Hello,

We are a small machining and gear-cutting firm, selling drive parts by catalogue to university labs, technical schools and robot builders. They keep asking for a high torque brushless servo of the giant-scale size for robot joints. We expect to sell 1,200 a year, as a premium product: strength and long life come before the last saving.

At 12 V it should give 15.2 N m at stall and turn at 62.5 rpm unloaded, over 180 degrees of travel. It must hold 3.8 N m continuously in a 40 °C room; stalls last seconds. The usual arm is 100 mm long. Free play at the output should stay under 1 degree. Supplies range from 10 to 14.8 V and give 10 A at most. Commands are 500 to 2500 microsecond pulses.

It drops into existing frames: an opening of 67 x 35 mm, with a 10 mm notch in one end for the lead, and four M5 bolts on 76 x 21 mm. The output axis lies on the long centre line, 17 mm from the middle of that pattern, toward the notch. There is room for 55 mm below the frame's top face and 45 mm above it. Our arms have a 16.2 mm centre hole and eight M3 screws on a 24 mm circle. Other makers' arms, with the 25-tooth giant-scale spline (9.95 mm over the teeth, M5 screw), must fit too.

Please stay under 450 g and reach IP42. Students will pull on the lead. Labs want to change the electronics without disturbing the gears.

We can't pay for large dies or moulds; small, simple ones are possible. One fitter assembles each unit with a hand press.

---

## From the arm back to the motor

The load is 15.2 N m on a 100 mm arm, so 152 N sideways at the output. A stalled servo gives whatever its motor and friction allow, so I fix those first.

The supply limit is 10 A. I take 8.5 A at stall, or 102 W at 12 V. The bridge chops at 67 %, which puts 8.5 / 0.67 = 12.7 A into a 0.56 ohm winding and gives 0.12 N m. The winding then makes 12.7² x 0.56 = 90 W of heat, so stall can only last seconds, and thermistors cut the current back. The rated 3.8 N m takes about 3 A: 3² x 0.56 = 5 W, which the case can plausibly shed.

The motor runs at 11,400 rpm, so 62.5 rpm asks for about 182:1. Without losses that is 0.12 x 182.5 = 21.9 N m. I expect greased teeth and pins to pass 73 to 80 %, or 16.0 to 17.5 N m. The 15.2 N m needs 69 %, and I size the load path for 17.7 N m.

## Three shaft lines in a 35 mm opening

The motor could stand directly under the output shaft. But the position sensor belongs there too, and its terminals hang down to 24 mm above the base, while the motor's top face is at 38.4. Stacking them adds 14.4 mm to a servo that is 90.5 mm tall over the horn screw. That makes 105 mm, and the frame allows 100. So the motor, 26 x 30 mm, stands beside the sensor at the far end, pinion up, in a pocket of the case that takes its heat.

Three equal meshes of 5.7:1 would save a gear. With a 12-tooth pinion of module 0.8, the last wheel would need 68 teeth and be 54 mm across. It would lie over two of the frame bolts, which are 23.5 mm from the output axis, so there are four meshes:

| Mesh | Teeth | Module | Centres, mm |
|---|---|---|---|
| Motor to first gear | 12:84 | 0.3 | 14.4 |
| First to second | 18:54 | 0.4 | 14.4 |
| Second to third | 11:37 | 0.6 | 14.4 |
| Third to output | 12:31 | 0.8 | 17.2 |

Three equal centre distances let the gears share lines. The first and third turn on one 5 mm pin in the middle. The second turns on a 3 mm pin above the motor. That pin needs a foot exactly where the motor pinion is, so a post bridges the pinion, with a window through which the first wheel reaches it. The second wheel is a cup that hangs down round the post.

## Teeth, pins and bearings at 17.7 N m

The last mesh carries 17.7 / 0.0124 = 1.43 kN along the pitch circle. Module 0.6 on the same centres would raise the root stress by about a third, so I keep 0.8 and a 9.3 mm face. At 17.7 N m I estimate 700 MPa at the roots and 2050 MPa on the flanks of the last two meshes, and 620 MPa of bending in the middle pin. These are still to be tested. They call for case-hardened 16MnCr5 and a hardened needle roller as the pin. Such flanks bear about 1500 MPa endlessly and 2400 briefly, so they suit stalls of seconds, not endless ones.

In the three compound gears, the pinion is hobbed separately and pressed into a broached hole in its wheel. A one-piece gear would need room for the hob to run out between the two sets of teeth, and there is no height for that.

With the arm's force in the worst direction, the upper output bearing carries 800 N from the teeth and 259 N from the arm, together 1.06 kN. A 6800 bearing is rated at about 840 N static and fails. The 6900 has 1270 N, and its 22 mm outside leaves a 1.5 mm wall in the 25 mm boss. The lower bearing, a 607, carries 0.80 kN of its 950 N.

## The end of travel

Users will drive the arm into its end stop. A dog under the output gear, in one piece with it, meets a block in the case at 100 degrees each way, beyond the widest setting of 97.5. The faces meet flat over 1.36 x 4.8 mm at 9.8 mm from the axis: 17.7 / 0.0098 = 1.8 kN, or about 280 MPa. Aluminium 6061-T6 yields at about that stress. 7075-T6 yields near 500, so the case is 7075. A moving arm's blow adds to this and must be calculated before release.

At 1,200 a year with no large dies, the three case pieces are milled from billet and anodised. The top cover carries the ears, so the upper bearing's load goes to the frame through one piece. Seven shallow grooves round the body add about a fifth to the grooved wall's area, and the lowest one hides the bottom seam.

## Knowing the angle

A magnetic sensor would not wear, but it needs a magnet on the shaft and a second small board, beside a motor with a stray field. A 5 k potentiometer knows its angle at power-up and needs three wires. I take it, but its wear stays an open question. An acetal coupler with crush ribs joins it to the shaft without play, and its keyhole tongue fits one way only.

Play in the last two meshes shows most at the horn, so their teeth are thinned by only 0.015 mm each, half the value elsewhere. In the last mesh that is 0.03 / 12.4 rad, or 0.14 degrees. With pins, bearings and tolerances I estimate 0.5 to 0.7 degrees in all.

## Water, wires and pulling students

O-rings close both seams and the shaft. A clamped rubber grommet seals the five-core lead, which leaves through the end wall toward the frame's notch. Inside, a cable tie on the lead comes up against the wall of the bay, so a pull does not reach the plugs. No cable crosses the joint.

The board is screwed up against four ledges at the bottom. Every wire ends in a keyed plug with some slack, so the board is plugged and unplugged while it hangs 20 mm out of the case. The bridge shuts off at 18 A.

## Putting it together

The lower bush and bearing, the post pin and the dowels are pressed into the body. Then come the motor, the first gear with the middle pin, the second gear, the output gear, the third gear and the top cover. The sensor goes in only after that, from below. Until then its empty bore admits a tube anvil that backs the lower bearing's inner ring, so a tight shaft is not pressed in through the balls. Lead, board and bottom cover follow, then calibration, and the horn last.

To change the board, one removes the bottom cover and four screws, and the gears stay shut. The motor's screws lie under the gears, so a new motor means opening the top.

## Check against the brief

- **Stall torque, 15.2 N m:** not shown yet; 16.0 to 17.5 rests on an estimated friction, which has to be measured.
- **Speed and travel:** travel met, 180 degrees. Speed is to be tested: 11,400 / 182.5 = 62.5 rpm at 12 V leaves nothing for the gears' drag, so a faster motor may be needed.
- **3.8 N m continuous at 40 °C:** to be tested; the winding loss is 5 W.
- **Supply and pulses:** not shown yet; at 12 V a stall is meant to take 8.5 A. The same 102 W from 10 V would draw 10.2 A, more than the supply's 10 A and the lead plug's 8.5 A, so the firmware must hold the supply current to 8.5 A, which takes up to a tenth of the torque there. At 14.8 V that limit alone would let 14.1 A into the winding and up to 19.4 N m through the gears, which are sized for 17.7, so the firmware must also hold the winding current to 12.7 A. It isn't in the model yet; both limits and the reading of the pulses are to be tested.
- **Free play under 1 degree:** to be tested.
- **Frame:** met. The case is 64 x 33 mm in 67 x 35, the clamp screws reach 33 of 33.5 mm from the middle, and the grommet lies in the notch. The bolt holes are on 76 x 21 mm, the output axis 17 mm from their middle.
- **Height:** met, 50 of 55 mm below the frame's face and 40.5 of 45 above it.
- **Arms:** met for the buyer's, with a 16 mm hub for the 16.2 mm hole and eight M3 threads on 24 mm; other makers' must be tried on the 25-tooth, 9.95 mm spline.
- **Mass under 450 g:** to be weighed. The pieces add up to about 380 g, and I allow 20 g for the lead, the wires and the board's components, so I specify 400 g.
- **IP42 and lead pull:** to be tested.
- **Electronics apart from the gears:** met for the board and the potentiometer; missed for the Hall sensors and the winding's thermistor, which are part of the motor. Before release the motor must be fastened from below, so that it can be changed with the gears shut, unless the buyer accepts opening them for a fault in one of these. There is under half a millimetre free below the motor, so the case must grow deeper, within the 5 mm that the frame still leaves. Where the screws go has to be worked out, since the bay leaves only 1.35 mm on either side of the motor. The model below still has the motor's screws under the gears and the shallower case.
- **Tooling:** met; only the coupler and the grommet need moulds, both small, and the insulating film under the motor needs a simple steel-rule die.
- **Cost:** not costed.
- **Long life:** open. The buyer must say how many swings it means, and the potentiometer, bushes and teeth must be tested over them.
- **One fitter, hand press:** not shown; the forces of the press fits have to be measured.

Some weak spots stay open. Stalling on an arm shorter than about 55 mm passes the upper bearing's static rating, so the buyer must be asked whether such arms may be ruled out; if not, that bearing must be stronger. Full torque against the end stop passes the lower one's, with about 1.4 kN: 1.3 from the dog and 0.7 from the teeth, roughly at right angles. The widest setting therefore ends 2.5 degrees short of the stop. Beyond it the firmware must also keep the torque under 17.7 x 0.95 / 1.4 = 12 N m, or the lower bearing must be stronger. There is no slip clutch and no brake, and the stop has no buffer, so a falling load can damage the train. A raised arm also drops when the supply fails, and can hit a hand. Before release the board must get a circuit, which the model below lacks, that joins the motor's phases through resistors whenever it isn't driving, with or without supply. Its switch, which must close without power, and its resistors have still to be worked out. Tests must show that a loaded arm then sinks slowly, and that braking from full speed doesn't overload the gears. The top cover goes on through the upper bearing's balls. So the fitter must try the bearing on the shaft by hand before pressing it into the cover, take another if it is tight, and never force the cover down.

design.py (build123d, millimetres) builds the pieces and their assembly, and ends with product, the parts list, where each made piece names the folder of its shop programs. Its other words: bodies: what moves as one, the first standing still; joins: how the copies of a body hold; joints: a tree, each at 0 in the pose drawn; couples: gears, screws, belts and cables; cables: drawn only; order: each copy with the way it comes from, and how far; show: about six seconds of the product at work; stands: false if it is held, hung or bolted down; mounted: what a wall, door or bench holds; in_place: wound, tied or threaded where it sits; yearly: how many are made in a year; spec: the ratings, loads, sizes and flows of such a product; drives: what moves each axis; tools: tool points with their payload; tolerances: datums, sizes and fits that matter, by piece. Part 1 of 2:

FILE: design.py
"""Giant-scale brushless servo: 64 x 33 x 70.1 mm, 12 V, 15.2 N m at stall, 62.5 rpm."""
import math
from collections import namedtuple

from build123d import *


# The case pieces are drawn upright: base at z = 0, the output end toward +x. The assembly lies on its side.

# ---- Case
LENGTH, WIDTH, HEIGHT = 64, 33, 70.1
END_BOW, CORNER_R = 100, 2.3
BASE_SEAM, TOP_SEAM = 7, 50
GROOVES, GROOVE_PITCH, GROOVE_W, GROOVE_DEPTH = 7, 5.2, 2.2, 0.5
TOP_CHAMFER, BASE_CHAMFER = 1.8, 1
EAR_SPAN, EAR_T, EAR_BOW, EAR_R = 86, 3.2, 80, 3
EAR_TOP = TOP_SEAM + EAR_T
MOUNT_X, MOUNT_Y, MOUNT_D = 76, 21, 6  # the giant-scale servo hole pattern, for M5 bolts
GUSSET_W, GUSSET_FLARE, GUSSET_FOOT, GUSSET_TOP = 2.8, 4, 40.5, 65.5
TOP_SCREW_X, TOP_SCREW_Y = 57.5, 28.5
RECESS_R, RECESS_FLOOR = 2.5, 68
STEP_D, STEP_H = 28, 0.3
BOSS_D, BOSS_TOP, BOSS_SHOULDER = 25, 75, 2.8
BLEND_R = 1  # at the feet of the boss, the end walls and the gussets
LEAD_IN = 0.3
PRESS = 0.02  # interference of a press fit
SLIP = 0.02  # play of a pin that is pushed in by hand
RUN, CLOSE_RUN = 0.03, 0.02  # play of a gear on its pin; the last two run closer, since their play shows at the horn

# ---- Gear train, 182:1, greased
BACKLASH, CLOSE_BACKLASH = 0.03, 0.015  # off each tooth
Gear = namedtuple("Gear", "teeth module shift backlash angle", defaults=[BACKLASH, 20])
MOTOR_PINION, WHEEL_1 = Gear(12, 0.3, 0.4), Gear(84, 0.3, -0.4)
PINION_1, WHEEL_2 = Gear(18, 0.4, 0.6), Gear(54, 0.4, -0.6)
PINION_2, WHEEL_3 = Gear(11, 0.6, 0.45, CLOSE_BACKLASH), Gear(37, 0.6, -0.45, CLOSE_BACKLASH)
PINION_3, OUTPUT_GEAR = Gear(12, 0.8, 0.5, CLOSE_BACKLASH), Gear(31, 0.8, -0.5, CLOSE_BACKLASH)
# The 25-tooth giant-scale servo spline, tooth and gap near equal; its serration is hobbed as an involute
SPLINE = Gear(25, 0.4, -0.7, CLOSE_BACKLASH, 25)
OUT_X = LENGTH / 2 - 15
MID_X = OUT_X - OUTPUT_GEAR.module * (OUTPUT_GEAR.teeth + PINION_3.teeth) / 2
MOTOR_X = MID_X - WHEEL_1.module * (WHEEL_1.teeth + MOTOR_PINION.teeth) / 2
DECK_TOP = 42
SHIM_T, GEAR_FLOAT = 0.3, 0.2  # the middle shim and the upper post shim are picked to leave this end float
MID_SHIM_D, POST_SHIM_D = 10, 5
BUSH_D, BUSH_L, BUSH_SEAT_Z, BUSH_PLAY = 8, 3.3, 39.2, 0.01  # ball-sized after pressing; both stand proud, as thrust faces
BUSH_PRESS, BUSH_BAND = 0.03, (-0.007, 0.002)  # 8 s6 in an H7 seat
MID_PIN_D, MID_PIN_L = 5, 29.8  # both gear pins are DIN 5402 needle rollers
POST_PIN_D, POST_PIN_L, POST_PIN_Z, POST_PIN_FIT = 3, 19.8, 48.7, 0.01
GEAR_1_Z, PINION_1_L, WHEEL_1_T = BUSH_SEAT_Z + BUSH_L, 6.4, 2
GEAR_3_Z, PINION_3_L, WHEEL_3_T = GEAR_1_Z + PINION_1_L + SHIM_T, 16.6, 5.8
GEAR_TOP = GEAR_3_Z + PINION_3_L
UPPER_BUSH_Z = GEAR_TOP + GEAR_FLOAT
BORE_RELIEF = (5.4, 4)  # at the top of the third pinion: the pin gives equally under both ends of the bore, and the gear stays upright
POST_D, POST_TOP = 8, 54
GEAR_2_Z = POST_TOP + SHIM_T
PINION_2_L = GEAR_TOP - GEAR_2_Z
WHEEL_2_Z, WHEEL_2_T = 45.3, 3
CUP_D, CUP_BORE, CUP_WEB = 11.6, 9, 4.5
CUP_H = GEAR_2_Z + CUP_WEB - WHEEL_2_Z
STUB_1, STUB_2, STUB_3 = (7.2, 7.9), (6.3, 7.4), (9, 10.6)  # inner and outer diameter of the stub teeth that hold each wheel
STUB_PRESS, STUB_PLAY = 0.03, 0.02  # a wheel grips the ground tips of the stubs; their flanks carry the torque
MOTOR_PINION_Z, MOTOR_PINION_L, MOTOR_PINION_PILOT = 42.2, 2.8, 1.4
TOOTH_CHAMFER, QUENCH_R = 0.15, 0.5

# ---- Output shaft and its bearings
# At stall on a 100 mm lever they carry 900 and 690 N, of static ratings of 1270 and 950 N.
UPPER_BEARING, LOWER_BEARING = (10, 22, 6, 13.8), (7, 19, 6, 10.8)  # 6900 and 607: bore, outside, width, inner ring
UPPER_BEARING_Z, LOWER_BEARING_Z = 66.3, DECK_TOP - LOWER_BEARING[2]
END_FLOAT, RING_FIT = 0.15, 0.015  # the outer rings sit in N7 seats
LOWER_SHOULDER_D, UPPER_SHOULDER_D = 8.2, 11
OUTPUT_GEAR_Z, OUTPUT_GEAR_T = 50.3, 9.3
SEAL_LAND_TOP, NECK_D, NECK_RAMP = 74.3, 8.4, 1
SPLINE_D, SPLINE_Z, SHAFT_TOP = 9.95, 79.2, 83.7
SOCKET_L, SOCKET_W, SOCKET_EYE_D, SOCKET_DEPTH = 4.6, 2.2, 3.2, 3  # a keyhole, which takes the sensor coupler one way only
SOCKET_EYE_X = (SOCKET_EYE_D - SOCKET_L) / 2
DOG_R, DOG_W, DOG_Z, DOG_HUB_D = 10.9, 6, 45, 9.4  # the stop dog under the gear meets the body's stop block flat on flat
TRAVEL, WIDEST_TRAVEL, STOP_ANGLE = 90, 97.5, 100  # each way: as delivered, as it can be set, and to the stops

# ---- Horn
HORN_Z, HORN_TOP = 75.5, 87
HORN_D, HORN_T, HORN_FACE, HUB_D = 30, 4, 83.3, 16
HORN_HOLES, HORN_PCD, HORN_THREAD = 8, 24, 3
HORN_RECESS_D, HORN_SEAT, HORN_BORE = 12.3, 85.5, 5.5
HORN_MOUTH_D, HORN_SPLINE_Z, HORN_MINOR_D, CHIP_ROOM = 10.3, 78.4, 9.1, 0.9
HORN_SETTING = 14 * 360 / SPLINE.teeth

# ---- Inside the case
INSET_R, SCREW_LAND = 6, 1.25  # corner radius of the seal grooves and the lip, less their inset; screw clearance of every outline that follows the wall
Seal = namedtuple("Seal", "bore cord inset width depth")  # an O-ring, stretched 1 to 3 % in its groove
TOP_SEAL, BASE_SEAL = Seal(52, 0.8, 1.05, 1.1, 0.6), Seal(49, 1, 1.45, 1.3, 0.8)
COVER_WALL, COVER_SPINE_Z, COVER_CEILING, SPINE_W, SPINE_END = 2.1, 66.3, 68.3, 11, 6
GEAR_ROOM_D = 26.2  # round the output gear
POCKET_R, WELL_R = 3.2, 2.2
SHAFT_HOLE_D, SHIELD_RELIEF_D, SHIELD_RELIEF = 10.3, 19.4, 0.2
O_RING, O_GROOVE_D, O_GROOVE_W, O_GROOVE_Z = (10, 1), 11.65, 1.3, 73
DOWELS, DOWEL_D, DOWEL_L, DOWEL_LUG_R = [(9.7, 13.2), (-26.5, -7.5)], 2, 8, 1.9
PIN_ROOM = 0.8  # below a pin in a reamed blind hole
WELL_WALL, RIM_WALL, BAY_WALL = 2.9, 2.05, 2.15
WINDOW_R, WINDOW_TOP, FOOT_D, GEAR_1_SLIDE = 13.1, 44.9, 11, 2.6
BEARING_WAY_D, BEARING_WAY_Z = 19.2, 41.4  # passes the stop block and leads the bearing into its seat
PINION_ROOM_D, PINION_ROOM_TOP = 6.2, 45.5
MOTOR_SEAT_D, MOTOR_SEAT = 5, 0.6  # under the heads of the motor screws
DECK_UNDER, BAY_CEILING, LEDGE_Z = 38.4, 31, 7.7
SENSOR_BORE, PEG_HOLE_D, PEG_HOLE_DEPTH = 13.4, 2, 1.7
RELIEF_FROM, RELIEF_TO, RELIEF_L = -0.3, 6.3, 19
BOARD_SCREWS, BOARD_LUG_R = [(-1, 10.4), (-1, -10.4), (24, 6.5), (24, -6.5)], 2.3
PORT_WALL_X = 27.5
BASE_SCREW_X, BASE_SCREW_Y, BASE_SCREW_SEAT, BASE_CBORE_D = 55.6, 26.6, 2.7, 4.8
BASE_FLOOR, LIP_H, LIP_OUTSIDE, LIP_INSET = 1.2, 0.6, BASE_SEAL.inset + BASE_SEAL.width / 2, 3
M25_CLEAR, M2_CLEAR = 2.7, 2.2
Tapped = namedtuple("Tapped", "d pitch depth")
TOP_TAP, BASE_TAP = Tapped(2.5, 0.45, 8), Tapped(2.5, 0.45, 6.7)
BOARD_TAP, CLAMP_TAP = Tapped(2, 0.4, 4.4), Tapped(2, 0.4, 4.4)
SENSOR_TAP, SHAFT_TAP = Tapped(2.5, 0.45, 6), Tapped(5, 0.8, 10)
TAP_RUN_OUT = 2  # pitches of drilled hole under a thread

# ---- Lead exit
PORT_Z, PORT_D, LEAD_D = 18.5, 7.6, 6
CLAMP_L, CLAMP_W, CLAMP_T, CLAMP_SEAT_X, CLAMP_PITCH, CLAMP_PLAY = 18, 11, 1.5, 29.5, 12.4, 0.2
FLANGE_D, FLANGE_T, FLANGE_SEAT_D, FLANGE_SEAT = 8.8, 1.2, 9.4, 1
BOOT_L, BOOT_TIP_D, GROMMET_BORE = 5, 7.2, 5.6
TIE_W, TIE_T, TIE_HEAD, TIE_X, TIE_TURN = 2.5, 1, (5, 3.6, 4.7), 24.4, 45  # the cable tie that takes a pull on the lead

# ---- Motor, sensor and board
MOTOR_D, MOTOR_L, MOTOR_PLAY, MOTOR_NOSE, MOTOR_SHAFT_D, MOTOR_SCREW_PITCH = 26, 30, 0.05, (6, 2.5), 2, 17
MOTOR_FLAT, MOTOR_THREAD_L, MAGNET_D, MAGNET_L = 0.7, 3.5, 12, 18
BELL_L, OUTLET_H, OUTLET_T, OUTLET_FROM, OUTLET_TO = 6, 3, 0.5, -12, 31  # the rear bell holds the Hall board; all leads leave by its outlet
INSULATOR_D, INSULATOR_T = 25, 0.25
POT_D, POT_H, POT_EAR_PITCH, POT_EAR_W, POT_EAR_T, POT_PILOT_H = 13, 5, 23.4, 4.6, 1.2, 0.8
POT_PEG_D, POT_PEG_H, POT_PEG_Y = 1.8, 1.3, 8.6
POT_SHAFT_D, POT_SHAFT_L, POT_FLAT = 3, 3.5, 1
COUPLER_D, COUPLER_Z, COUPLER_H, COUPLER_BORE_L, TONGUE_H, COUPLER_PLAY, DRAFT = 6, BAY_CEILING + 1.2, 3.4, 2.6, 2.9, 0.2, 1
RIB_R, RIB_GRIP, TONGUE_RIB_X, BORE_RIB_PITCH = 0.4, 0.05, 1.1, 1.5
BOARD_T, BOARD_INSET = 1.6, 3.4
BOARD_Z = LEDGE_Z - BOARD_T
Power = namedtuple("Power", "ways pitch length hole")
MR30, XT30 = Power(3, 3.5, 12, 1.7), Power(2, 5, 10.2, 1.8)  # keyed bullet connectors, 15 A
POWER_W, POWER_WALL, POWER_SOCKET_H, POWER_NOSE, POWER_GRIP, POWER_CUP, POWER_PIN = 5.2, 0.6, 8.7, 5.4, 4, (2.4, 3), (1.5, 2.6)
MOTOR_SOCKET, SUPPLY_SOCKET = (7.5, 0, 90), (7.1, -9.8, 180)  # x, y, angle
HALL_SOCKET, SENSOR_SOCKET, SIGNAL_SOCKET = (7.2, 10.2, 0), (16.5, 10.2, 0), (16.3, -10.2, 180)
SH_PITCH, SH_DEPTH, SH_H, SH_WALL, SH_PLUG_H, SH_MATED = 1, 2.9, 4.25, 0.5, 5, 6.3  # JST SH, top entry
LEAD_PLUG = (14, 16, 5.3)  # Micro-Fit 3.0, one row of five

UP = (Align.CENTER, Align.CENTER, Align.MIN)
DOWN = (Align.CENTER, Align.CENTER, Align.MAX)
TOP_SCREWS = [(i * TOP_SCREW_X / 2, j * TOP_SCREW_Y / 2) for i in (-1, 1) for j in (-1, 1)]
BASE_SCREWS = [(i * BASE_SCREW_X / 2, j * BASE_SCREW_Y / 2) for i in (-1, 1) for j in (-1, 1)]
MOTOR_SCREWS = [(MOTOR_X, j * MOTOR_SCREW_PITCH / 2) for j in (-1, 1)]
SENSOR_SCREWS = [(OUT_X, j * POT_EAR_PITCH / 2) for j in (-1, 1)]
CLAMP_SCREWS = [(j * CLAMP_PITCH / 2, 0) for j in (-1, 1)]
PORT = Plane(origin=(CLAMP_SEAT_X, 0, PORT_Z), x_dir=(0, 1, 0), z_dir=(1, 0, 0))


# ---------------------------------------------------------------- Sketches

def level(z):
    return Plane.XY.offset(z)


def under(z):
    """The plane at height z, looking down; y is mirrored on it."""
    return Plane(origin=(0, 0, z), x_dir=(1, 0, 0), z_dir=(0, 0, -1))


def polar(r, a):
    return r * math.cos(a), r * math.sin(a)


def as_milled(radius):
    """Rounds the corners of the pocket that is being sketched to a radius that its cutter can follow."""
    offset(amount=-radius)
    offset(amount=radius)


def bowed(length, width, bow):
    """A rectangle whose ends are arcs."""
    x = length / 2 - bow + math.sqrt(bow**2 - width**2 / 4)
    with BuildSketch() as sketch:
        with BuildLine():
            ThreePointArc((x, -width / 2), (length / 2, 0), (x, width / 2))
            Line((x, width / 2), (-x, width / 2))
            ThreePointArc((-x, width / 2), (-length / 2, 0), (-x, -width / 2))
            Line((-x, -width / 2), (x, -width / 2))
        make_face()
    return sketch.sketch


def case_outline(inset=0):
    with BuildSketch() as sketch:
        add(bowed(LENGTH - 2 * inset, WIDTH - 2 * inset, END_BOW - inset))
        fillet(sketch.vertices(), CORNER_R - inset)
    return sketch.sketch


def ear_outline():
    with BuildSketch() as sketch:
        add(bowed(EAR_SPAN, WIDTH, EAR_BOW))
        fillet(sketch.vertices(), EAR_R)
    return sketch.sketch


def gusset_outline():
    """The case with both gussets, seen from above."""
    with BuildSketch() as sketch:
        add(case_outline())
        Rectangle(2 * GUSSET_FOOT, GUSSET_W)
        roots = [v for v in sketch.vertices() if abs(abs(v.Y) - GUSSET_W / 2) < 0.01 and abs(v.X) < LENGTH / 2]
        fillet(roots, GUSSET_FLARE)
    return sketch.sketch


def octagon(inset, screws, radius=None):
    """Follows the wall at inset and cuts across the corners inside the screws."""
    reach = sum(screws[-1]) / math.sqrt(2) - inset - SCREW_LAND
    with BuildSketch() as sketch:
        add(bowed(LENGTH - 2 * inset, WIDTH - 2 * inset, END_BOW - inset))
        Rectangle(2 * reach, 2 * reach, rotation=45, mode=Mode.INTERSECT)
        if radius != 0:
            fillet(sketch.vertices(), radius or INSET_R - inset)
    return sketch.sketch


def lug(at, toward, radius):
    """A round-nosed lug that reaches from at to the wall."""
    with BuildSketch() as sketch:
        with Locations(Pos(*at) * Rot(Z=toward) * Pos(WIDTH / 4, 0)):
            SlotCenterToCenter(WIDTH / 2, 2 * radius)
    return sketch.sketch


def seal_groove(seal, screws):
    with BuildSketch() as sketch:
        add(octagon(seal.inset - seal.width / 2, screws))
        add(octagon(seal.inset + seal.width / 2, screws), mode=Mode.SUBTRACT)
    return sketch.sketch


def cover_room():
    """The wall round it closes the body's seal groove, with a land inside."""
    with BuildSketch() as sketch:
        add(octagon(COVER_WALL, TOP_SCREWS, 0))
        add(lug(DOWELS[0], 90, DOWEL_LUG_R), mode=Mode.SUBTRACT)
        add(lug(DOWELS[1], 225, DOWEL_LUG_R), mode=Mode.SUBTRACT)
        as_milled(POCKET_R)
        with Locations((OUT_X, 0)):
            Circle(GEAR_ROOM_D / 2)
    return sketch.sketch


def cover_relief():
    """The thin part of the roof, round the spine that carries the gear pins."""
    with BuildSketch() as sketch:
        add(cover_room())
        with Locations((SPINE_END - 2 * POCKET_R / 3 - LENGTH / 2, 0)):
            Rectangle(LENGTH, WIDTH, mode=Mode.INTERSECT)
        add(lug((MOTOR_X, 0), 0, SPINE_W / 2), mode=Mode.SUBTRACT)
        with Locations((OUT_X, 0)):
            Rectangle(2 * (OUT_X - MID_X), SPINE_W, mode=Mode.SUBTRACT)
        as_milled(POCKET_R)
    return sketch.sketch


def corner_recesses():
    with BuildSketch() as sketch:
        with GridLocations(TOP_SCREW_X + 4 * RECESS_R, TOP_SCREW_Y + 4 * RECESS_R, 2, 2):
            RectangleRounded(6 * RECESS_R, 6 * RECESS_R, RECESS_R)
    return sketch.sketch


def gear_well():
    """The well over the deck. It ends at the stop block, whose faces lie flat on the dog at both ends of its swing."""
    slant = math.radians(180 - STOP_ANGLE)
    apex, (dx, dy) = OUT_X + DOG_W / 2 / math.sin(slant), polar(WIDTH, slant)
    with BuildSketch() as sketch:
        add(octagon(WELL_WALL, TOP_SCREWS, 0))
        Polygon((apex, 0), (apex + dx, -dy), (LENGTH, 0), (apex + dx, dy), align=None, mode=Mode.SUBTRACT)
        add(lug(DOWELS[0], 90, DOWEL_LUG_R), mode=Mode.SUBTRACT)
        add(lug(DOWELS[1], 225, DOWEL_LUG_R), mode=Mode.SUBTRACT)
        as_milled(WELL_R)
        with Locations((OUT_X, 0)):
            Circle(BEARING_WAY_D / 2)
    return sketch.sketch


def stop_dog():
    """The dog with its hub; at mid travel it points at the third pinion."""
    with BuildSketch() as sketch:
        Rectangle(2 * DOG_R, DOG_W, align=(Align.MAX, Align.CENTER))
        Circle(DOG_R + QUENCH_R, mode=Mode.INTERSECT)
        Circle(DOG_HUB_D / 2)
        fillet(sketch.vertices().filter_by_position(Axis.X, -DOG_HUB_D / 2, 0), POCKET_R)
    return sketch.sketch


def keyhole(play=0):
    """The play is left across it, and at each of its ends."""
    length, eye = SOCKET_L - 2 * play, SOCKET_EYE_D - play
    with BuildSketch() as sketch:
        SlotOverall(length, SOCKET_W - play)
        with Locations(((eye - length) / 2, 0)):
            Circle(eye / 2)
    return sketch.sketch


def keyed(length, width):
    """A connector's outline: one end is round, the other square."""
    with BuildSketch() as sketch:
        SlotOverall(length, width)
        Rectangle(length / 2, width, align=(Align.MIN, Align.CENTER))
    return sketch.sketch


def in_row(socket, ways, pitch):
    """The places of a socket's contacts."""
    x, y, angle = socket
    steps = [polar((k - (ways - 1) / 2) * pitch, math.radians(angle)) for k in range(ways)]
    return [(x + dx, y + dy) for dx, dy in steps]


def board_bay():
    """The room under the deck, between the lugs that carry the board and the lead clamp."""
    x, y = BOARD_SCREWS[2]
    with BuildSketch() as sketch:
        add(octagon(BAY_WALL, BASE_SCREWS, 0))
        add(lug(BOARD_SCREWS[0], 90, BOARD_LUG_R), mode=Mode.SUBTRACT)
        add(lug(BOARD_SCREWS[1], -90, BOARD_LUG_R), mode=Mode.SUBTRACT)
        with Locations([(x - BOARD_LUG_R + WIDTH / 4, j * (y - BOARD_LUG_R + WIDTH / 4)) for j in (-1, 1)]):
            RectangleRounded(WIDTH / 2, WIDTH / 2, BOARD_LUG_R, mode=Mode.SUBTRACT)
        with Locations((PORT_WALL_X + WIDTH / 4, 0)):
            Rectangle(WIDTH / 2, WIDTH, mode=Mode.SUBTRACT)
        as_milled(POCKET_R)
    return sketch.sketch


def deck_relief():
    """Thins the deck between motor and sensor."""
    with BuildSketch() as sketch:
        with Locations(((RELIEF_FROM + RELIEF_TO) / 2, 0)):
            RectangleRounded(RELIEF_TO - RELIEF_FROM, RELIEF_L, POCKET_R)
    return sketch.sketch


def tip_d(gear):
    return gear.module * (gear.teeth + 2 + 2 * gear.shift)


def root_d(gear):
    return gear.module * (gear.teeth - 2.5 + 2 * gear.shift)


def half_tooth(gear, r, thicker=0):
    """Half the angle that a tooth fills at radius r."""
    angle, pitch_r = math.radians(gear.angle), gear.module * gear.teeth / 2
    here = math.acos(min(pitch_r * math.cos(angle) / r, 1))
    thickness = gear.module * (math.pi / 2 + 2 * gear.shift * math.tan(angle)) - gear.backlash + thicker
    return thickness / (2 * pitch_r) + math.tan(angle) - angle - math.tan(here) + here


def teeth(gear, outside=None):
    """Involute teeth with the root fillet that a hob leaves, the first one on +x."""
    root, tip, step = root_d(gear) / 2, (outside or tip_d(gear)) / 2, math.tau / gear.teeth
    pitch_r, slope = gear.module * gear.teeth / 2, math.tan(math.radians(gear.angle))
    land, roll = gear.module * (math.pi / 4 - 1.25 * slope) + gear.backlash / 2, (pitch_r - root) / slope
    start = math.hypot(root, roll)
    flank = [(r, half_tooth(gear, r)) for r in (start + (tip - start) * t for t in (0, 0.08, 0.25, 0.55, 1))]
    foot = [(math.hypot(root, u), step / 2 - math.atan(u / root) + (u - land) / pitch_r) for u in (0, roll / 2)] + flank[:1]
    with BuildLine(mode=Mode.PRIVATE) as tooth:
        for side in (-1, 1):
            ThreePointArc([polar(r, side * a) for r, a in foot])
            Spline([polar(r, side * a) for r, a in flank])
        ThreePointArc(polar(tip, -flank[-1][1]), (tip, 0), polar(tip, flank[-1][1]))
        ThreePointArc(polar(*foot[0]), polar(root, step / 2), polar(root, step - foot[0][1]))
    with BuildSketch() as sketch:
        make_face([edge.rotate(Axis.Z, k * 360 / gear.teeth) for k in range(gear.teeth) for edge in tooth.edges()])
    return sketch.sketch


def toothed_hole(gear, inner, outer, play):
    """The broached hole that takes a gear's teeth between two diameters, with play on their flanks."""
    flank = [(r, half_tooth(gear, r, play)) for r in ((inner + (outer - inner) * k / 3) / 2 for k in range(4))]
    tooth = [(r, -a) for r, a in flank] + [(outer / 2, flank[-1][1] * k / 2) for k in (-1, 0, 1)] + flank[::-1]
    with BuildSketch() as sketch:
        Polygon(*[polar(r, k * math.tau / gear.teeth + a) for k in range(gear.teeth) for r, a in tooth], align=None)
    return sketch.sketch


def wheel_hole(pinion, stub):
    return toothed_hole(pinion, stub[0], stub[1] - STUB_PRESS, STUB_PLAY)


def horn_hole():
    return toothed_hole(SPLINE, HORN_MINOR_D, SPLINE_D + 2 * RUN, CLOSE_RUN)


def flatted(d, flat):
    with BuildSketch() as sketch:
        Circle(d / 2)
        with Locations((0, flat + d / 2)):
            Rectangle(d, d, mode=Mode.SUBTRACT)
    return sketch.sketch


def motor_pinion_hole():
    return flatted(MOTOR_SHAFT_D + RUN, MOTOR_FLAT + RUN / 2)


def turned(profile, rounded=()):
    """The half section (radius, height) of a round piece; rounded: its corners that the quench would crack."""
    with BuildSketch(Plane.XZ) as sketch:
        Polygon(*profile, align=None)
        for corner in rounded:
            fillet(sketch.vertices().sort_by_distance(corner)[0], QUENCH_R)
    return sketch.sketch


def ring_profile(bore, outside, length, inner=TOOTH_CHAMFER, outer=TOOTH_CHAMFER):
    a, b = bore / 2, outside / 2
    return [(a + inner, 0), (b - outer, 0), (b, outer), (b, length - outer), (b - outer, length),
            (a + inner, length), (a, length - inner), (a, inner)]


def seat_profile(d, depth, lead_in=LEAD_IN):
    """A flat-bottomed bore with its lead-in, from z = 0 down."""
    return [(0, 0), (0, -depth), (d / 2, -depth), (d / 2, -lead_in), (d / 2 + lead_in, 0)]


def tapped_profile(tap):
    """A blind thread at its major diameter, over its drilled hole, from z = 0 down."""
    core, drilled = (tap.d - tap.pitch) / 2, tap.depth + TAP_RUN_OUT * tap.pitch
    point = core / math.tan(math.radians(70))
    return [(0, 0), (0, -drilled - point), (core, -drilled), (core, -tap.depth), (tap.d / 2, -tap.depth), (tap.d / 2, 0)]


def cutter(profile):
    with BuildPart(mode=Mode.PRIVATE) as tool:
        revolve(turned(profile), Axis.Z)
    return tool.part


def sink(profile, plane, points):
    """Cuts a round feature into the piece at each point of a plane."""
    tool = cutter(profile)
    with Locations([plane.location * Pos(*p) for p in points]):
        add(tool, mode=Mode.SUBTRACT)


def blend(outline, z):
    """The fillet that a bull-nose cutter leaves round the foot of an upright outline."""
    path = (level(z + BLEND_R) * outline).face().outer_wire().offset_2d(BLEND_R)
    with BuildPart(mode=Mode.PRIVATE) as foot:
        extrude(Face(path), BLEND_R, dir=(0, 0, -1))
        with BuildSketch(Plane(origin=path @ 0, z_dir=path % 0)):
            Circle(BLEND_R)
        sweep(path=path, mode=Mode.SUBTRACT)
    return foot.part


def flipped(points):
    return [(x, -y) for x, y in points]


# ---------------------------------------------------------------- Case

def make_top_cover():
    slope = (GUSSET_TOP - EAR_TOP) / (GUSSET_FOOT - LENGTH / 2)
    ridge = GUSSET_FOOT - (RECESS_FLOOR - EAR_TOP) / slope
    seat_top = UPPER_BEARING_Z + UPPER_BEARING[2]
    with BuildPart() as gussets:
        add(blend(gusset_outline(), EAR_TOP))
        extrude(level(EAR_TOP) * ear_outline(), BLEND_R, mode=Mode.INTERSECT)
        extrude(level(EAR_TOP) * gusset_outline(), RECESS_FLOOR - EAR_TOP)
        with BuildSketch(Plane.XZ):
            Polygon((-GUSSET_FOOT, EAR_TOP), (GUSSET_FOOT, EAR_TOP), (ridge, RECESS_FLOOR), (-ridge, RECESS_FLOOR), align=None)
        extrude(amount=WIDTH, both=True, mode=Mode.INTERSECT)
    with BuildPart() as cover:
        extrude(level(TOP_SEAM) * case_outline(), HEIGHT + STEP_H - TOP_SEAM)
        chamfer(cover.edges().group_by(Axis.Z)[-1], TOP_CHAMFER + STEP_H)
        with BuildSketch(level(HEIGHT)):
            Rectangle(LENGTH, WIDTH)
            with Locations((OUT_X, 0)):
                Circle(STEP_D / 2, mode=Mode.SUBTRACT)
        extrude(amount=STEP_H, mode=Mode.SUBTRACT)
        extrude(level(RECESS_FLOOR) * corner_recesses(), HEIGHT - RECESS_FLOOR, mode=Mode.SUBTRACT)
        # Ears and gussets
        extrude(level(TOP_SEAM) * ear_outline(), EAR_T)
        add(gussets.part)
        with BuildSketch(level(TOP_SEAM)):
            with GridLocations(MOUNT_X, MOUNT_Y, 2, 2):
                Circle(MOUNT_D / 2)
            with Locations(TOP_SCREWS):
                Circle(M25_CLEAR / 2)
        extrude(amount=HEIGHT - TOP_SEAM, mode=Mode.SUBTRACT)
        # Shaft boss
        with Locations((OUT_X, 0)):
            add(cutter([(0, HEIGHT), (BOSS_D / 2, HEIGHT), (BOSS_D / 2, BOSS_TOP - BOSS_SHOULDER),
                        (BOSS_D / 2 - BOSS_SHOULDER, BOSS_TOP), (0, BOSS_TOP)]))
        fillet([e for e in cover.edges().filter_by(GeomType.CIRCLE).filter_by_position(Axis.Z, HEIGHT, HEIGHT + 2 * STEP_H)
                if math.isclose(e.radius, BOSS_D / 2)], BLEND_R)
        # Gear room
        extrude(level(TOP_SEAM) * cover_room(), COVER_SPINE_Z - TOP_SEAM, mode=Mode.SUBTRACT)
        extrude(level(COVER_SPINE_Z) * cover_relief(), COVER_CEILING - COVER_SPINE_Z, mode=Mode.SUBTRACT)
        # Seats of the 6900 bearing, the bush, the gear pin and the dowels
        sink(seat_profile(UPPER_BEARING[1] - RING_FIT, seat_top - COVER_SPINE_Z), under(COVER_SPINE_Z), [(OUT_X, 0)])
        sink(seat_profile(BUSH_D, UPPER_BUSH_Z + BUSH_L - COVER_SPINE_Z), under(COVER_SPINE_Z), [(MID_X, 0)])
        sink(seat_profile(POST_PIN_D + SLIP, POST_PIN_Z + POST_PIN_L + PIN_ROOM - COVER_SPINE_Z), under(COVER_SPINE_Z), [(MOTOR_X, 0)])
        sink(seat_profile(DOWEL_D + SLIP, DOWEL_L / 2 + PIN_ROOM), under(TOP_SEAM), flipped(DOWELS))
        # Shaft hole with the groove of its O-ring
        with Locations((OUT_X, 0, seat_top)):
            Cylinder(SHIELD_RELIEF_D / 2, SHIELD_RELIEF, align=UP, mode=Mode.SUBTRACT)
            Cylinder(SHAFT_HOLE_D / 2, BOSS_TOP - seat_top, align=UP, mode=Mode.SUBTRACT)
        with Locations((OUT_X, 0, O_GROOVE_Z)):
            Cylinder(O_GROOVE_D / 2, O_GROOVE_W, align=UP, mode=Mode.SUBTRACT)
    return cover.part


def make_main_body():
    with BuildPart() as body:
        extrude(level(BASE_SEAM) * case_outline(), TOP_SEAM - BASE_SEAM)
        # Cooling grooves; the lowest hides the bottom seam
        with BuildSketch(*[level(BASE_SEAM + k * GROOVE_PITCH) for k in range(GROOVES)]):
            Rectangle(2 * LENGTH, 2 * WIDTH)
            add(case_outline(GROOVE_DEPTH), mode=Mode.SUBTRACT)
        extrude(amount=GROOVE_W, mode=Mode.SUBTRACT)
        # Gear well and seal groove
        extrude(level(DECK_TOP) * gear_well(), TOP_SEAM - DECK_TOP, mode=Mode.SUBTRACT)
        extrude(level(TOP_SEAM) * seal_groove(TOP_SEAL, TOP_SCREWS), -TOP_SEAL.depth, mode=Mode.SUBTRACT)
        # Post over the motor pinion, with a window for the first wheel
        with BuildSketch(level(DECK_TOP)):
            with Locations((MOTOR_X, 0)):
                Circle(FOOT_D / 2)
            with Locations((MID_X, 0)):
                Circle(WINDOW_R, mode=Mode.SUBTRACT)
        extrude(amount=WINDOW_TOP - DECK_TOP)
        with Locations((MOTOR_X, 0, WINDOW_TOP)):
            Cylinder(POST_D / 2, POST_TOP - WINDOW_TOP, align=UP)
        # Board bay, motor pocket and a relief between motor and sensor
        extrude(level(BASE_SEAM) * octagon(RIM_WALL, BASE_SCREWS, POCKET_R), LEDGE_Z - BASE_SEAM, mode=Mode.SUBTRACT)
        extrude(level(LEDGE_Z) * board_bay(), BAY_CEILING - LEDGE_Z, mode=Mode.SUBTRACT)
        sink(seat_profile(MOTOR_D + MOTOR_PLAY, DECK_UNDER - BAY_CEILING), under(BAY_CEILING), [(MOTOR_X, 0)])
        extrude(level(BAY_CEILING) * deck_relief(), DECK_UNDER - BAY_CEILING, mode=Mode.SUBTRACT)
        with Locations((MOTOR_X, 0, DECK_UNDER)):
            Cylinder(PINION_ROOM_D / 2, PINION_ROOM_TOP - DECK_UNDER, align=UP, mode=Mode.SUBTRACT)
        with Locations([(x, y, DECK_TOP) for x, y in MOTOR_SCREWS]):
            CounterBoreHole(M25_CLEAR / 2, MOTOR_SEAT_D / 2, MOTOR_SEAT, DECK_TOP - DECK_UNDER)
        # Seats of the 607 bearing, the sensor and its peg, the bush, the gear pin and the dowels
        with Locations((OUT_X, 0, DECK_TOP)):
            Cylinder(BEARING_WAY_D / 2, DECK_TOP - BEARING_WAY_Z, align=DOWN, mode=Mode.SUBTRACT)
            Cylinder((LOWER_BEARING[1] - RING_FIT) / 2, LOWER_BEARING[2], align=DOWN, mode=Mode.SUBTRACT)
        sink(seat_profile(SENSOR_BORE, LOWER_BEARING_Z - BAY_CEILING), under(BAY_CEILING), [(OUT_X, 0)])
        with Locations((OUT_X, POT_PEG_Y, BAY_CEILING)):
            Cylinder(PEG_HOLE_D / 2, PEG_HOLE_DEPTH, align=UP, mode=Mode.SUBTRACT)
        sink(seat_profile(BUSH_D, DECK_TOP - BUSH_SEAT_Z), level(DECK_TOP), [(MID_X, 0)])
        sink(seat_profile(POST_PIN_D - POST_PIN_FIT, POST_TOP - POST_PIN_Z + PIN_ROOM), level(POST_TOP), [(MOTOR_X, 0)])
        sink(seat_profile(DOWEL_D, DOWEL_L / 2 + PIN_ROOM), level(TOP_SEAM), DOWELS)
        # Threads
        sink(tapped_profile(TOP_TAP), level(TOP_SEAM), TOP_SCREWS)
        sink(tapped_profile(BASE_TAP), under(BASE_SEAM), BASE_SCREWS)
        sink(tapped_profile(BOARD_TAP), under(LEDGE_Z), BOARD_SCREWS)
        with Locations([(x, y, DECK_TOP) for x, y in SENSOR_SCREWS]):
            CounterBoreHole(SENSOR_TAP.d / 2, M25_CLEAR / 2, DECK_TOP - BAY_CEILING - SENSOR_TAP.depth, DECK_TOP - BAY_CEILING)
        # Lead port in the output end
        with BuildSketch(PORT):
            SlotOverall(CLAMP_L + 2 * CLAMP_PLAY, CLAMP_W + 2 * CLAMP_PLAY)
        extrude(amount=LENGTH / 2 - CLAMP_SEAT_X, mode=Mode.SUBTRACT)
        with Locations(PORT):
            Cylinder(FLANGE_SEAT_D / 2, FLANGE_SEAT, align=DOWN, mode=Mode.SUBTRACT)
            Cylinder(PORT_D / 2, CLAMP_SEAT_X - BOARD_SCREWS[2][0], align=DOWN, mode=Mode.SUBTRACT)
        sink(tapped_profile(CLAMP_TAP), PORT, CLAMP_SCREWS)
    return body.part


def make_bottom_cover():
    with BuildPart() as cover:
        extrude(case_outline(), BASE_SEAM)
        chamfer(cover.edges().group_by(Axis.Z)[0], BASE_CHAMFER)
        # Seal groove, lip and hollow
        extrude(level(BASE_SEAM) * seal_groove(BASE_SEAL, BASE_SCREWS), -BASE_SEAL.depth, mode=Mode.SUBTRACT)
        extrude(level(BASE_SEAM) * octagon(LIP_OUTSIDE, BASE_SCREWS), LIP_H)
        chamfer(cover.edges().group_by(Axis.Z)[-1], LEAD_IN)
        extrude(level(BASE_FLOOR) * octagon(LIP_INSET, BASE_SCREWS, POCKET_R), BASE_SEAM + LIP_H - BASE_FLOOR, mode=Mode.SUBTRACT)
        # Sunk screws
        with Locations(under(0)):
            with Locations(BASE_SCREWS):
                CounterBoreHole(M25_CLEAR / 2, BASE_CBORE_D / 2, BASE_SCREW_SEAT)
    return cover.part


def make_lead_clamp():
    with BuildPart() as clamp:
        with BuildSketch():
            SlotOverall(CLAMP_L, CLAMP_W)
            Circle(PORT_D / 2, mode=Mode.SUBTRACT)
            with Locations(CLAMP_SCREWS):
                Circle(M2_CLEAR / 2, mode=Mode.SUBTRACT)
        extrude(amount=CLAMP_T)
    return clamp.part


def grommet_profile():
    """z = 0 is the floor of the flange's seat; the clamp squeezes the flange by a sixth."""
    inside, r = PORT_WALL_X - CLAMP_SEAT_X + FLANGE_SEAT, PORT_D / 2
    return [(GROMMET_BORE / 2, inside), (r, inside), (r, 0), (FLANGE_D / 2, 0), (FLANGE_D / 2, FLANGE_T), (r, FLANGE_T),
            (BOOT_TIP_D / 2, FLANGE_T + BOOT_L), (GROMMET_BORE / 2, FLANGE_T + BOOT_L)]


def make_grommet():
    with BuildPart() as grommet:
        revolve(turned(grommet_profile()), Axis.Z)
    return grommet.part


# ---------------------------------------------------------------- Gears

def pinion_profile(gear, bore, length, stub, stub_l):
    """The blank of a pinion, with the stub for its wheel at z = 0."""
    a, b, s, c = bore / 2, tip_d(gear) / 2, stub[1] / 2, TOOTH_CHAMFER
    return [(a + c, 0), (s - LEAD_IN, 0), (s, LEAD_IN), (s, stub_l), (b, stub_l), (b, length - c), (b - c, length),
            (a + c, length), (a, length - c), (a, c)]


CUP_ROOTS = [(CUP_D / 2, WHEEL_2_T)]
SHAFT_ROOTS = [(LOWER_SHOULDER_D / 2, DOG_Z), (DOG_R, OUTPUT_GEAR_Z), (UPPER_SHOULDER_D / 2, OUTPUT_GEAR_Z + OUTPUT_GEAR_T), (NECK_D / 2, SPLINE_Z)]


def cup_profile():
    a, b, c = STUB_2[0] / 2, tip_d(WHEEL_2) / 2, TOOTH_CHAMFER
    return [(CUP_BORE / 2 + LEAD_IN, 0), (b - c, 0), (b, c), (b, WHEEL_2_T - c), (b - c, WHEEL_2_T), (CUP_D / 2, WHEEL_2_T),
            (CUP_D / 2, CUP_H - LEAD_IN), (CUP_D / 2 - LEAD_IN, CUP_H), (a, CUP_H), (a, CUP_H - CUP_WEB + 2 * c),
            (CUP_BORE / 2, CUP_H - CUP_WEB + 2 * c), (CUP_BORE / 2, LEAD_IN)]


def hobbed(profile, gear, hole=None, rounded=()):
    """A turned blank with its teeth, and the broached hole of a wheel."""
    length = max(z for _, z in profile)
    with BuildPart() as piece:
        revolve(turned(profile, rounded), Axis.Z)
        extrude(teeth(gear, tip_d(gear) + BACKLASH), length, mode=Mode.INTERSECT)
        if hole:
            extrude(hole, length, dir=(0, 0, 1), mode=Mode.SUBTRACT)
    return piece.part


def make_motor_pinion():
    blank = ring_profile(MOTOR_PINION_PILOT, tip_d(MOTOR_PINION), MOTOR_PINION_L, LEAD_IN + TOOTH_CHAMFER)
    return hobbed(blank, MOTOR_PINION, motor_pinion_hole())


def make_first_pinion():
    return hobbed(pinion_profile(PINION_1, MID_PIN_D + RUN, PINION_1_L, STUB_1, WHEEL_1_T), PINION_1)


def make_second_pinion():
    return hobbed(pinion_profile(PINION_2, POST_PIN_D + CLOSE_RUN, PINION_2_L, STUB_2, CUP_WEB), PINION_2)


def make_third_pinion():
    with BuildPart() as pinion:
        add(hobbed(pinion_profile(PINION_3, MID_PIN_D + CLOSE_RUN, PINION_3_L, STUB_3, WHEEL_3_T), PINION_3))
        Cylinder(BORE_RELIEF[0] / 2, BORE_RELIEF[1], align=UP, mode=Mode.SUBTRACT)
    return pinion.part


def make_first_wheel():
    return hobbed(ring_profile(STUB_1[0], tip_d(WHEEL_1), WHEEL_1_T), WHEEL_1, wheel_hole(PINION_1, STUB_1))


def make_second_wheel():
    return hobbed(cup_profile(), WHEEL_2, wheel_hole(PINION_2, STUB_2), CUP_ROOTS)


def make_third_wheel():
    return hobbed(ring_profile(STUB_3[0], tip_d(WHEEL_3), WHEEL_3_T), WHEEL_3, wheel_hole(PINION_3, STUB_3))


def shaft_profile():
    """The outside of the output gear and shaft, from the sensor end up."""
    low, high, tip, c = LOWER_BEARING[0] / 2, UPPER_BEARING[0] / 2, tip_d(OUTPUT_GEAR) / 2, LEAD_IN
    gear_top, shoulder = OUTPUT_GEAR_Z + OUTPUT_GEAR_T, UPPER_BEARING_Z - END_FLOAT
    return [(low - c, LOWER_BEARING_Z), (low, LOWER_BEARING_Z + c), (low, DECK_TOP), (LOWER_SHOULDER_D / 2, DECK_TOP),
            (LOWER_SHOULDER_D / 2, DOG_Z), (DOG_R, DOG_Z), (DOG_R, OUTPUT_GEAR_Z), (tip - c, OUTPUT_GEAR_Z), (tip, OUTPUT_GEAR_Z + c),
            (tip, gear_top - c), (tip - c, gear_top), (UPPER_SHOULDER_D / 2, gear_top), (UPPER_SHOULDER_D / 2, shoulder), (high, shoulder),
            (high, SEAL_LAND_TOP), (NECK_D / 2, SEAL_LAND_TOP + NECK_RAMP), (NECK_D / 2, SPLINE_Z), (SPLINE_D / 2, SPLINE_Z),
            (SPLINE_D / 2, SHAFT_TOP - c), (SPLINE_D / 2 - c, SHAFT_TOP)]


def make_output_gear():
    with BuildPart() as round_the_dog:
        with BuildSketch(level(DOG_Z)):
            Circle(2 * DOG_R)
            add(stop_dog(), mode=Mode.SUBTRACT)
        extrude(amount=OUTPUT_GEAR_Z - DOG_Z)
        fillet(round_the_dog.edges().group_by(Axis.Z)[-1], QUENCH_R)
    with BuildPart() as shaft:
        revolve(turned([(0, LOWER_BEARING_Z), *shaft_profile(), (0, SHAFT_TOP)], SHAFT_ROOTS), Axis.Z)
        add(round_the_dog.part, mode=Mode.SUBTRACT)
        for gear, outside, start, end in ((OUTPUT_GEAR, tip_d(OUTPUT_GEAR), OUTPUT_GEAR_Z, OUTPUT_GEAR_Z + OUTPUT_GEAR_T),
                                          (SPLINE, SPLINE_D, SPLINE_Z, SHAFT_TOP)):
            with BuildSketch(level(start - QUENCH_R)):
                Circle(outside)
                add(teeth(gear, outside + BACKLASH), mode=Mode.SUBTRACT)
            extrude(amount=end - start + QUENCH_R, mode=Mode.SUBTRACT)
        # Thread of the horn screw and socket of the sensor coupler
        sink(tapped_profile(SHAFT_TAP), level(SHAFT_TOP), [(0, 0)])
        extrude(level(LOWER_BEARING_Z) * keyhole(), SOCKET_DEPTH, mode=Mode.SUBTRACT)
        # The socket's lead-in guides the tongue, and squeezes its ribs without shaving them
        chamfer(shaft.faces().sort_by(Axis.Z)[0].inner_wires()[0].edges(), LEAD_IN)
    return shaft.part


def make_bush():
    with BuildPart() as bush:
        revolve(turned(ring_profile(MID_PIN_D + BUSH_PLAY, BUSH_D + BUSH_PRESS, BUSH_L, TOOTH_CHAMFER, LEAD_IN)), Axis.Z)
    return bush.part


def crush_rib(length):
    return cutter([(0, 0), (RIB_R, 0), (RIB_R, length - RIB_R), (RIB_R / 2, length), (0, length)])


def make_sensor_coupler():
    """Crush ribs on the tongue and in the bore take up the moulding's tolerance, so the sensor follows without play."""
    back = RIB_R - RIB_GRIP
    bore_ribs = [(i * BORE_RIB_PITCH / 2, POT_FLAT + back) for i in (-1, 1)] + [(0, -POT_SHAFT_D / 2 - back)]
    tongue_ribs = [(x, j * (width / 2 - back)) for x, width in ((TONGUE_RIB_X, SOCKET_W), (SOCKET_EYE_X, SOCKET_EYE_D)) for j in (-1, 1)]
    with BuildPart() as coupler:
        with BuildSketch():
            Circle(COUPLER_D / 2)
        extrude(amount=COUPLER_H, taper=DRAFT)
        extrude(level(COUPLER_H) * keyhole(COUPLER_PLAY), TONGUE_H)
        chamfer(coupler.edges().group_by(Axis.Z)[-1], LEAD_IN)
        extrude(flatted(POT_SHAFT_D + COUPLER_PLAY, POT_FLAT + COUPLER_PLAY / 2), COUPLER_BORE_L, mode=Mode.SUBTRACT)
        with Locations(level(COUPLER_H)):
            with Locations(tongue_ribs):
                add(crush_rib(TONGUE_H - LEAD_IN))
        with Locations(under(COUPLER_BORE_L)):
            with Locations(flipped(bore_ribs)):
                add(crush_rib(COUPLER_BORE_L))
    return coupler.part


# ---------------------------------------------------------------- Horn

def horn_outside():
    hub, rim, c, back = HUB_D / 2, HORN_D / 2, LEAD_IN, HORN_FACE - HORN_T
    return [(hub - c, HORN_Z), (hub, HORN_Z + c), (hub, back), (rim - c, back), (rim, back + c), (rim, HORN_FACE - c),
            (rim - c, HORN_FACE), (hub, HORN_FACE), (hub, HORN_TOP - c), (hub - c, HORN_TOP)]

def make_horn():
    mouth, minor, room = HORN_MOUTH_D / 2, HORN_MINOR_D / 2, SHAFT_TOP - CHIP_ROOM
    inside = [(HORN_RECESS_D / 2, HORN_TOP), (HORN_RECESS_D / 2, HORN_SEAT), (HORN_BORE / 2, HORN_SEAT), (HORN_BORE / 2, SHAFT_TOP),
              (mouth, SHAFT_TOP), (mouth, room), (minor, room), (minor, HORN_SPLINE_Z + mouth - minor), (mouth, HORN_SPLINE_Z),
              (mouth, HORN_Z + LEAD_IN), (mouth + LEAD_IN, HORN_Z)]
    with BuildPart() as horn:
        revolve(turned(horn_outside() + inside), Axis.Z)
        extrude(level(HORN_SPLINE_Z) * horn_hole(), room - HORN_SPLINE_Z, mode=Mode.SUBTRACT)  # 25-tooth socket
        with Locations(level(HORN_FACE)):
            with PolarLocations(HORN_PCD / 2, HORN_HOLES):
                Hole(HORN_THREAD / 2, HORN_T)
    return horn.part


# ---------------------------------------------------------------- Electrics

PHASE_PADS, SUPPLY_PADS = in_row(MOTOR_SOCKET, MR30.ways, MR30.pitch), in_row(SUPPLY_SOCKET, XT30.ways, XT30.pitch)


def make_board():
    with BuildPart() as board:
        with BuildSketch():
            add(octagon(BOARD_INSET, BASE_SCREWS, POCKET_R))
            for points, d in ((BOARD_SCREWS, M2_CLEAR), (PHASE_PADS, MR30.hole), (SUPPLY_PADS, XT30.hole)):
                with Locations(points):
                    Circle(d / 2, mode=Mode.SUBTRACT)
        extrude(amount=BOARD_T)
    return board.part


def make_insulator():
    with BuildPart() as film:
        Cylinder(INSULATOR_D / 2, INSULATOR_T, align=UP)
    return film.part


# ---------------------------------------------------------------- Bought parts

MAGNET_Z = -MOTOR_THREAD_L - MAGNET_L / 2
OUTLET_Z = BELL_L / 2 - MOTOR_L


def make_motor_stator():
    """Can, winding and end bells; z = 0 is the mounting face."""
    with BuildPart() as stator:
        Cylinder(MOTOR_D / 2, MOTOR_L, align=DOWN)
        chamfer(stator.edges().filter_by(GeomType.CIRCLE), LEAD_IN)
        Cylinder(MOTOR_NOSE[0] / 2, MOTOR_NOSE[1], align=UP)
        with Locations((0, 0, BELL_L - MOTOR_L)):
            Torus(MOTOR_D / 2, TOOTH_CHAMFER, mode=Mode.SUBTRACT)
        with BuildSketch(Plane.XZ.rotated((0, 0, OUTLET_FROM))):
            with Locations((MOTOR_D / 2, OUTLET_Z)):
                Rectangle(2 * OUTLET_T, OUTLET_H)
        revolve(axis=Axis.Z, revolution_arc=OUTLET_TO - OUTLET_FROM)
        with Locations((0, 0, MAGNET_Z)):
            Cylinder(MAGNET_D / 2 + LEAD_IN, MAGNET_L + 2 * LEAD_IN, mode=Mode.SUBTRACT)
        with Locations((0, 0, 1 - MOTOR_L)):
            Cylinder((MOTOR_SHAFT_D + RUN) / 2, 2 * MOTOR_L, align=UP, mode=Mode.SUBTRACT)
        with GridLocations(0, MOTOR_SCREW_PITCH, 1, 2):
            Cylinder(TOP_TAP.d / 2, MOTOR_THREAD_L, align=DOWN, mode=Mode.SUBTRACT)
    return stator.part


def make_motor_rotor():
    start, end = 1.1 - MOTOR_L, MOTOR_PINION_Z + MOTOR_PINION_L - DECK_UNDER
    with BuildPart() as rotor:
        with Locations((0, 0, start)):
            Cylinder(MOTOR_SHAFT_D / 2, end - start, align=UP)
        chamfer(rotor.edges().sort_by(Axis.Z)[-1], TOOTH_CHAMFER)
        with Locations((0, MOTOR_FLAT + MOTOR_SHAFT_D / 2, end - MOTOR_PINION_L)):
            Box(MOTOR_SHAFT_D, MOTOR_SHAFT_D, MOTOR_PINION_L, align=UP, mode=Mode.SUBTRACT)
        with Locations((0, 0, MAGNET_Z)):
            Cylinder(MAGNET_D / 2, MAGNET_L)
    return rotor.part


POT_LUGS = [(-POT_D / 2 + 2.5, y) for y in (-2.5, 0, 2.5)]
POT_LUG_L = 2


def make_potentiometer():
    """z = 0 is the mounting face; the peg lets it seat one way round only."""
    with BuildPart() as pot:
        Cylinder(POT_D / 2, POT_H, align=DOWN)
        Cylinder((SENSOR_BORE - 2 * RUN) / 2, POT_PILOT_H, align=UP)
        with BuildSketch():
            SlotCenterToCenter(POT_EAR_PITCH, POT_EAR_W, rotation=90)
            with GridLocations(0, POT_EAR_PITCH, 1, 2):
                Circle(M25_CLEAR / 2, mode=Mode.SUBTRACT)
        extrude(amount=-POT_EAR_T)
        with Locations((0, POT_PEG_Y)):
            Cylinder(POT_PEG_D / 2, POT_PEG_H, align=UP)
        chamfer(pot.edges().sort_by(Axis.Z)[-1], LEAD_IN)
        with Locations([(x, y, -POT_H) for x, y in POT_LUGS]):
            Box(0.4, 1.2, POT_LUG_L, align=DOWN)
        with Locations((0, 0, -POT_H / 2)):
            Cylinder((POT_SHAFT_D + RUN) / 2, POT_H, align=UP, mode=Mode.SUBTRACT)
            Cylinder(POT_D / 2 - 1, 1.2, mode=Mode.SUBTRACT)
    return pot.part


def make_potentiometer_shaft():
    with BuildPart() as shaft:
        with Locations((0, 0, -POT_H / 2)):
            Cylinder(POT_SHAFT_D / 2, POT_H / 2 + POT_SHAFT_L, align=UP)
            Cylinder(POT_D / 2 - 1.5, 1.1)
        with Locations((0, POT_FLAT + POT_SHAFT_D / 2, POT_PILOT_H)):
            Box(POT_SHAFT_D, POT_SHAFT_D, POT_SHAFT_L, align=UP, mode=Mode.SUBTRACT)
        chamfer(shaft.edges().group_by(Axis.Z)[-1], LEAD_IN)
    return shaft.part


def make_inner_ring(bearing):
    bore, _, width, ring = bearing
    with BuildPart() as inner:
        revolve(turned(ring_profile(bore, ring, width, 0.2, 0.1)), Axis.Z)
    return inner.part


def make_outer_ring(bearing):
    """With its balls and shields, which lie a little below the faces."""
    _, outside, width, ring = bearing
    with BuildPart() as outer:
        revolve(turned(ring_profile(ring + 0.1, outside, width, 0.1, LEAD_IN)), Axis.Z)
        with Locations((0, 0, 0), (0, 0, width)):
            Cylinder(outside / 2 - 1.3, 0.4, mode=Mode.SUBTRACT)
    return outer.part


def make_pin(d, length):
    with BuildPart() as pin:
        Cylinder(d / 2, length, align=UP)
        chamfer(pin.edges().filter_by(GeomType.CIRCLE), d / 15)
    return pin.part


def make_shim(bore, outside):
    with BuildPart() as shim:
        Cylinder(outside / 2, SHIM_T, align=UP)
        Cylinder((bore + RUN) / 2, SHIM_T, align=UP, mode=Mode.SUBTRACT)
    return shim.part


def make_cap_screw(d, length, head, key):
    """ISO 4762"""
    with BuildPart() as screw:
        Cylinder(head / 2, d, align=UP)
        fillet(screw.edges().sort_by(Axis.Z)[-1], d / 8)
        Cylinder(d / 2, length, align=DOWN)
        chamfer(screw.edges().sort_by(Axis.Z)[0], d / 8)
        with BuildSketch(level(d)):
            RegularPolygon(key / 2, 6, major_radius=False)
        extrude(amount=-0.55 * d, mode=Mode.SUBTRACT)
    return screw.part


def make_shaft_seal():
    with BuildPart() as ring:
        Torus(sum(O_RING) / 2, O_RING[1] / 2)
    return ring.part


def make_case_seal(seal, screws):
    """An O-ring as it lies in its groove; z = 0 is the seam."""
    path = (level(seal.cord / 2 - seal.depth) * octagon(seal.inset, screws)).face().outer_wire()
    with BuildPart() as ring:
        with BuildSketch(Plane(origin=path @ 0, z_dir=path % 0)):
            Circle(seal.cord / 2)
        sweep(path=path)
    return ring.part


def make_socket(ways):
    """JST SH header; two corner ribs key the plug."""
    length = (ways + 1) * SH_PITCH + 2 * SH_WALL
    with BuildPart() as socket:
        Box(length, SH_DEPTH, SH_H, align=UP)
        with Locations((0, 0, SH_MATED - SH_PLUG_H)):
            add(make_plug(ways, 2 * PRESS), mode=Mode.SUBTRACT)
    return socket.part


def make_plug(ways, less=0):
    length, depth = (ways + 1) * SH_PITCH - less, SH_DEPTH - 2 * SH_WALL - less
    with BuildPart(mode=Mode.PRIVATE) as plug:
        Box(length, depth, SH_PLUG_H, align=UP)
        with Locations([(i * length / 2, depth / 2) for i in (-1, 1)]):
            Box(SH_PITCH, SH_PITCH, SH_PLUG_H, align=UP, mode=Mode.SUBTRACT)
        with Locations((0, 0, SH_PLUG_H)):
            Box(length + 2 * SH_WALL, SH_DEPTH - SH_WALL, 1, align=DOWN)
    return plug.part


def make_power_socket(kind):
    """The upright half on the board, with its solder pins."""
    with BuildPart() as socket:
        extrude(keyed(kind.length, POWER_W), POWER_SOCKET_H)
        extrude(level(POWER_SOCKET_H) * keyed(kind.length - 2 * POWER_WALL, POWER_W - 2 * POWER_WALL), -POWER_NOSE, mode=Mode.SUBTRACT)
        with GridLocations(kind.pitch, 0, kind.ways, 1):
            Cylinder(POWER_PIN[0] / 2, POWER_PIN[1], align=DOWN)
    return socket.part


def make_power_plug(kind):
    """The half on the wires, with its sleeved solder cups; z = 0 is the socket's mouth."""
    wall = 2 * (POWER_WALL - PRESS)
    with BuildPart() as plug:
        extrude(keyed(kind.length - wall, POWER_W - wall), -POWER_NOSE)
        chamfer(plug.edges().group_by(Axis.Z)[0], LEAD_IN)
        extrude(keyed(kind.length, POWER_W), POWER_GRIP)
        with Locations(level(POWER_GRIP)):
            with GridLocations(kind.pitch, 0, kind.ways, 1):
                Cylinder(POWER_CUP[0] / 2, POWER_CUP[1], align=UP)
    return plug.part


def make_cable_tie():
    """Drawn tight on the lead, which runs along z, and cut flush at its head."""
    r = GROMMET_BORE / 2
    with BuildPart() as tie:
        with BuildSketch():
            Circle(r + TIE_T)
            Rectangle(r + TIE_T, r + TIE_T, align=Align.MAX)
            Circle(r, mode=Mode.SUBTRACT)
            Rectangle(r, r, align=Align.MAX, mode=Mode.SUBTRACT)
        extrude(amount=TIE_W / 2, both=True)
        with Locations((-r - TIE_T / 2, -r - TIE_HEAD[1] / 2)):
            Box(*TIE_HEAD)
    return tie.part


def make_lead_plug():
    """The lead enters at x = 0; five contacts face +x, and a latch keys the housing."""
    length, width, high = LEAD_PLUG
    with BuildPart() as plug:
        Box(length / 2, width, high, align=(Align.MIN, Align.CENTER, Align.MIN))
        with Locations((length / 2, 0, high / 2)):
            with GridLocations(0, 3, 1, 5):
                Box(length / 2, 2.6, 2.6, align=(Align.MIN, Align.CENTER, Align.CENTER))
        with Locations((length, 0, high / 2)):
            with GridLocations(0, 3, 1, 5):
                Box(length / 2, 1.4, 1.4, mode=Mode.SUBTRACT)
        with Locations((length / 4, 0, high)):
            Box(length * 0.6, 3, 1.2, align=(Align.MIN, Align.CENTER, Align.MIN))
    return plug.part


# ---------------------------------------------------------------- Assembly

LYING = Pos(0, 0, WIDTH / 2) * Rot(90, 0, 0)  # the servo lies on its side, the horn toward -y


def place(x, y, z, turn=0, down=False):
    return LYING * Pos(x, y, z) * Rot(Z=turn) * Rot(X=180 * down)


def point(x, y, z):
    return [x, -z, y + WIDTH / 2]


def way(x, y, z):
    return [x, -z, y]


GEAR_2_TURN = 0  # each gear is turned so that its teeth fall into the gaps of the next
GEAR_1_TURN = (180 - GEAR_2_TURN * WHEEL_2.teeth) / PINION_1.teeth
ROTOR_TURN = (180 - GEAR_1_TURN * WHEEL_1.teeth) / MOTOR_PINION.teeth
POST_SHIMS = [POST_TOP, GEAR_TOP + GEAR_FLOAT / 2]
PLUG_Z, POWER_PLUG_Z = LEDGE_Z + SH_MATED - SH_PLUG_H, LEDGE_Z + POWER_SOCKET_H
PLUG_AT = (LENGTH, -PORT_Z, 0)  # the lead is made to any length and is drawn as a short tail

if __name__ == "__main__":
    bush, dowel = make_bush(), make_pin(DOWEL_D, DOWEL_L)
    post_shim = make_shim(POST_PIN_D, POST_SHIM_D)
    top_screw, base_screw, short_screw = (make_cap_screw(2.5, length, 4.5, 2) for length in (25, 10, 6))
    small_screw = make_cap_screw(2, 5, 3.8, 1.5)
    assembly = Compound(children=[
        LYING * make_main_body(),  # Main body-1
        LYING * make_top_cover(),  # Top cover-1
        LYING * make_bottom_cover(),  # Bottom cover-1
        place(OUT_X, 0, 0, HORN_SETTING) * make_horn(),  # Horn-1
        place(OUT_X, 0, HORN_SEAT) * make_cap_screw(SHAFT_TAP.d, 10, 8.5, 4),  # Horn screw-1
        *[place(x, y, RECESS_FLOOR) * top_screw for x, y in TOP_SCREWS],  # Top screw
        *[place(x, y, BASE_SCREW_SEAT, down=True) * base_screw for x, y in BASE_SCREWS],  # Bottom screw
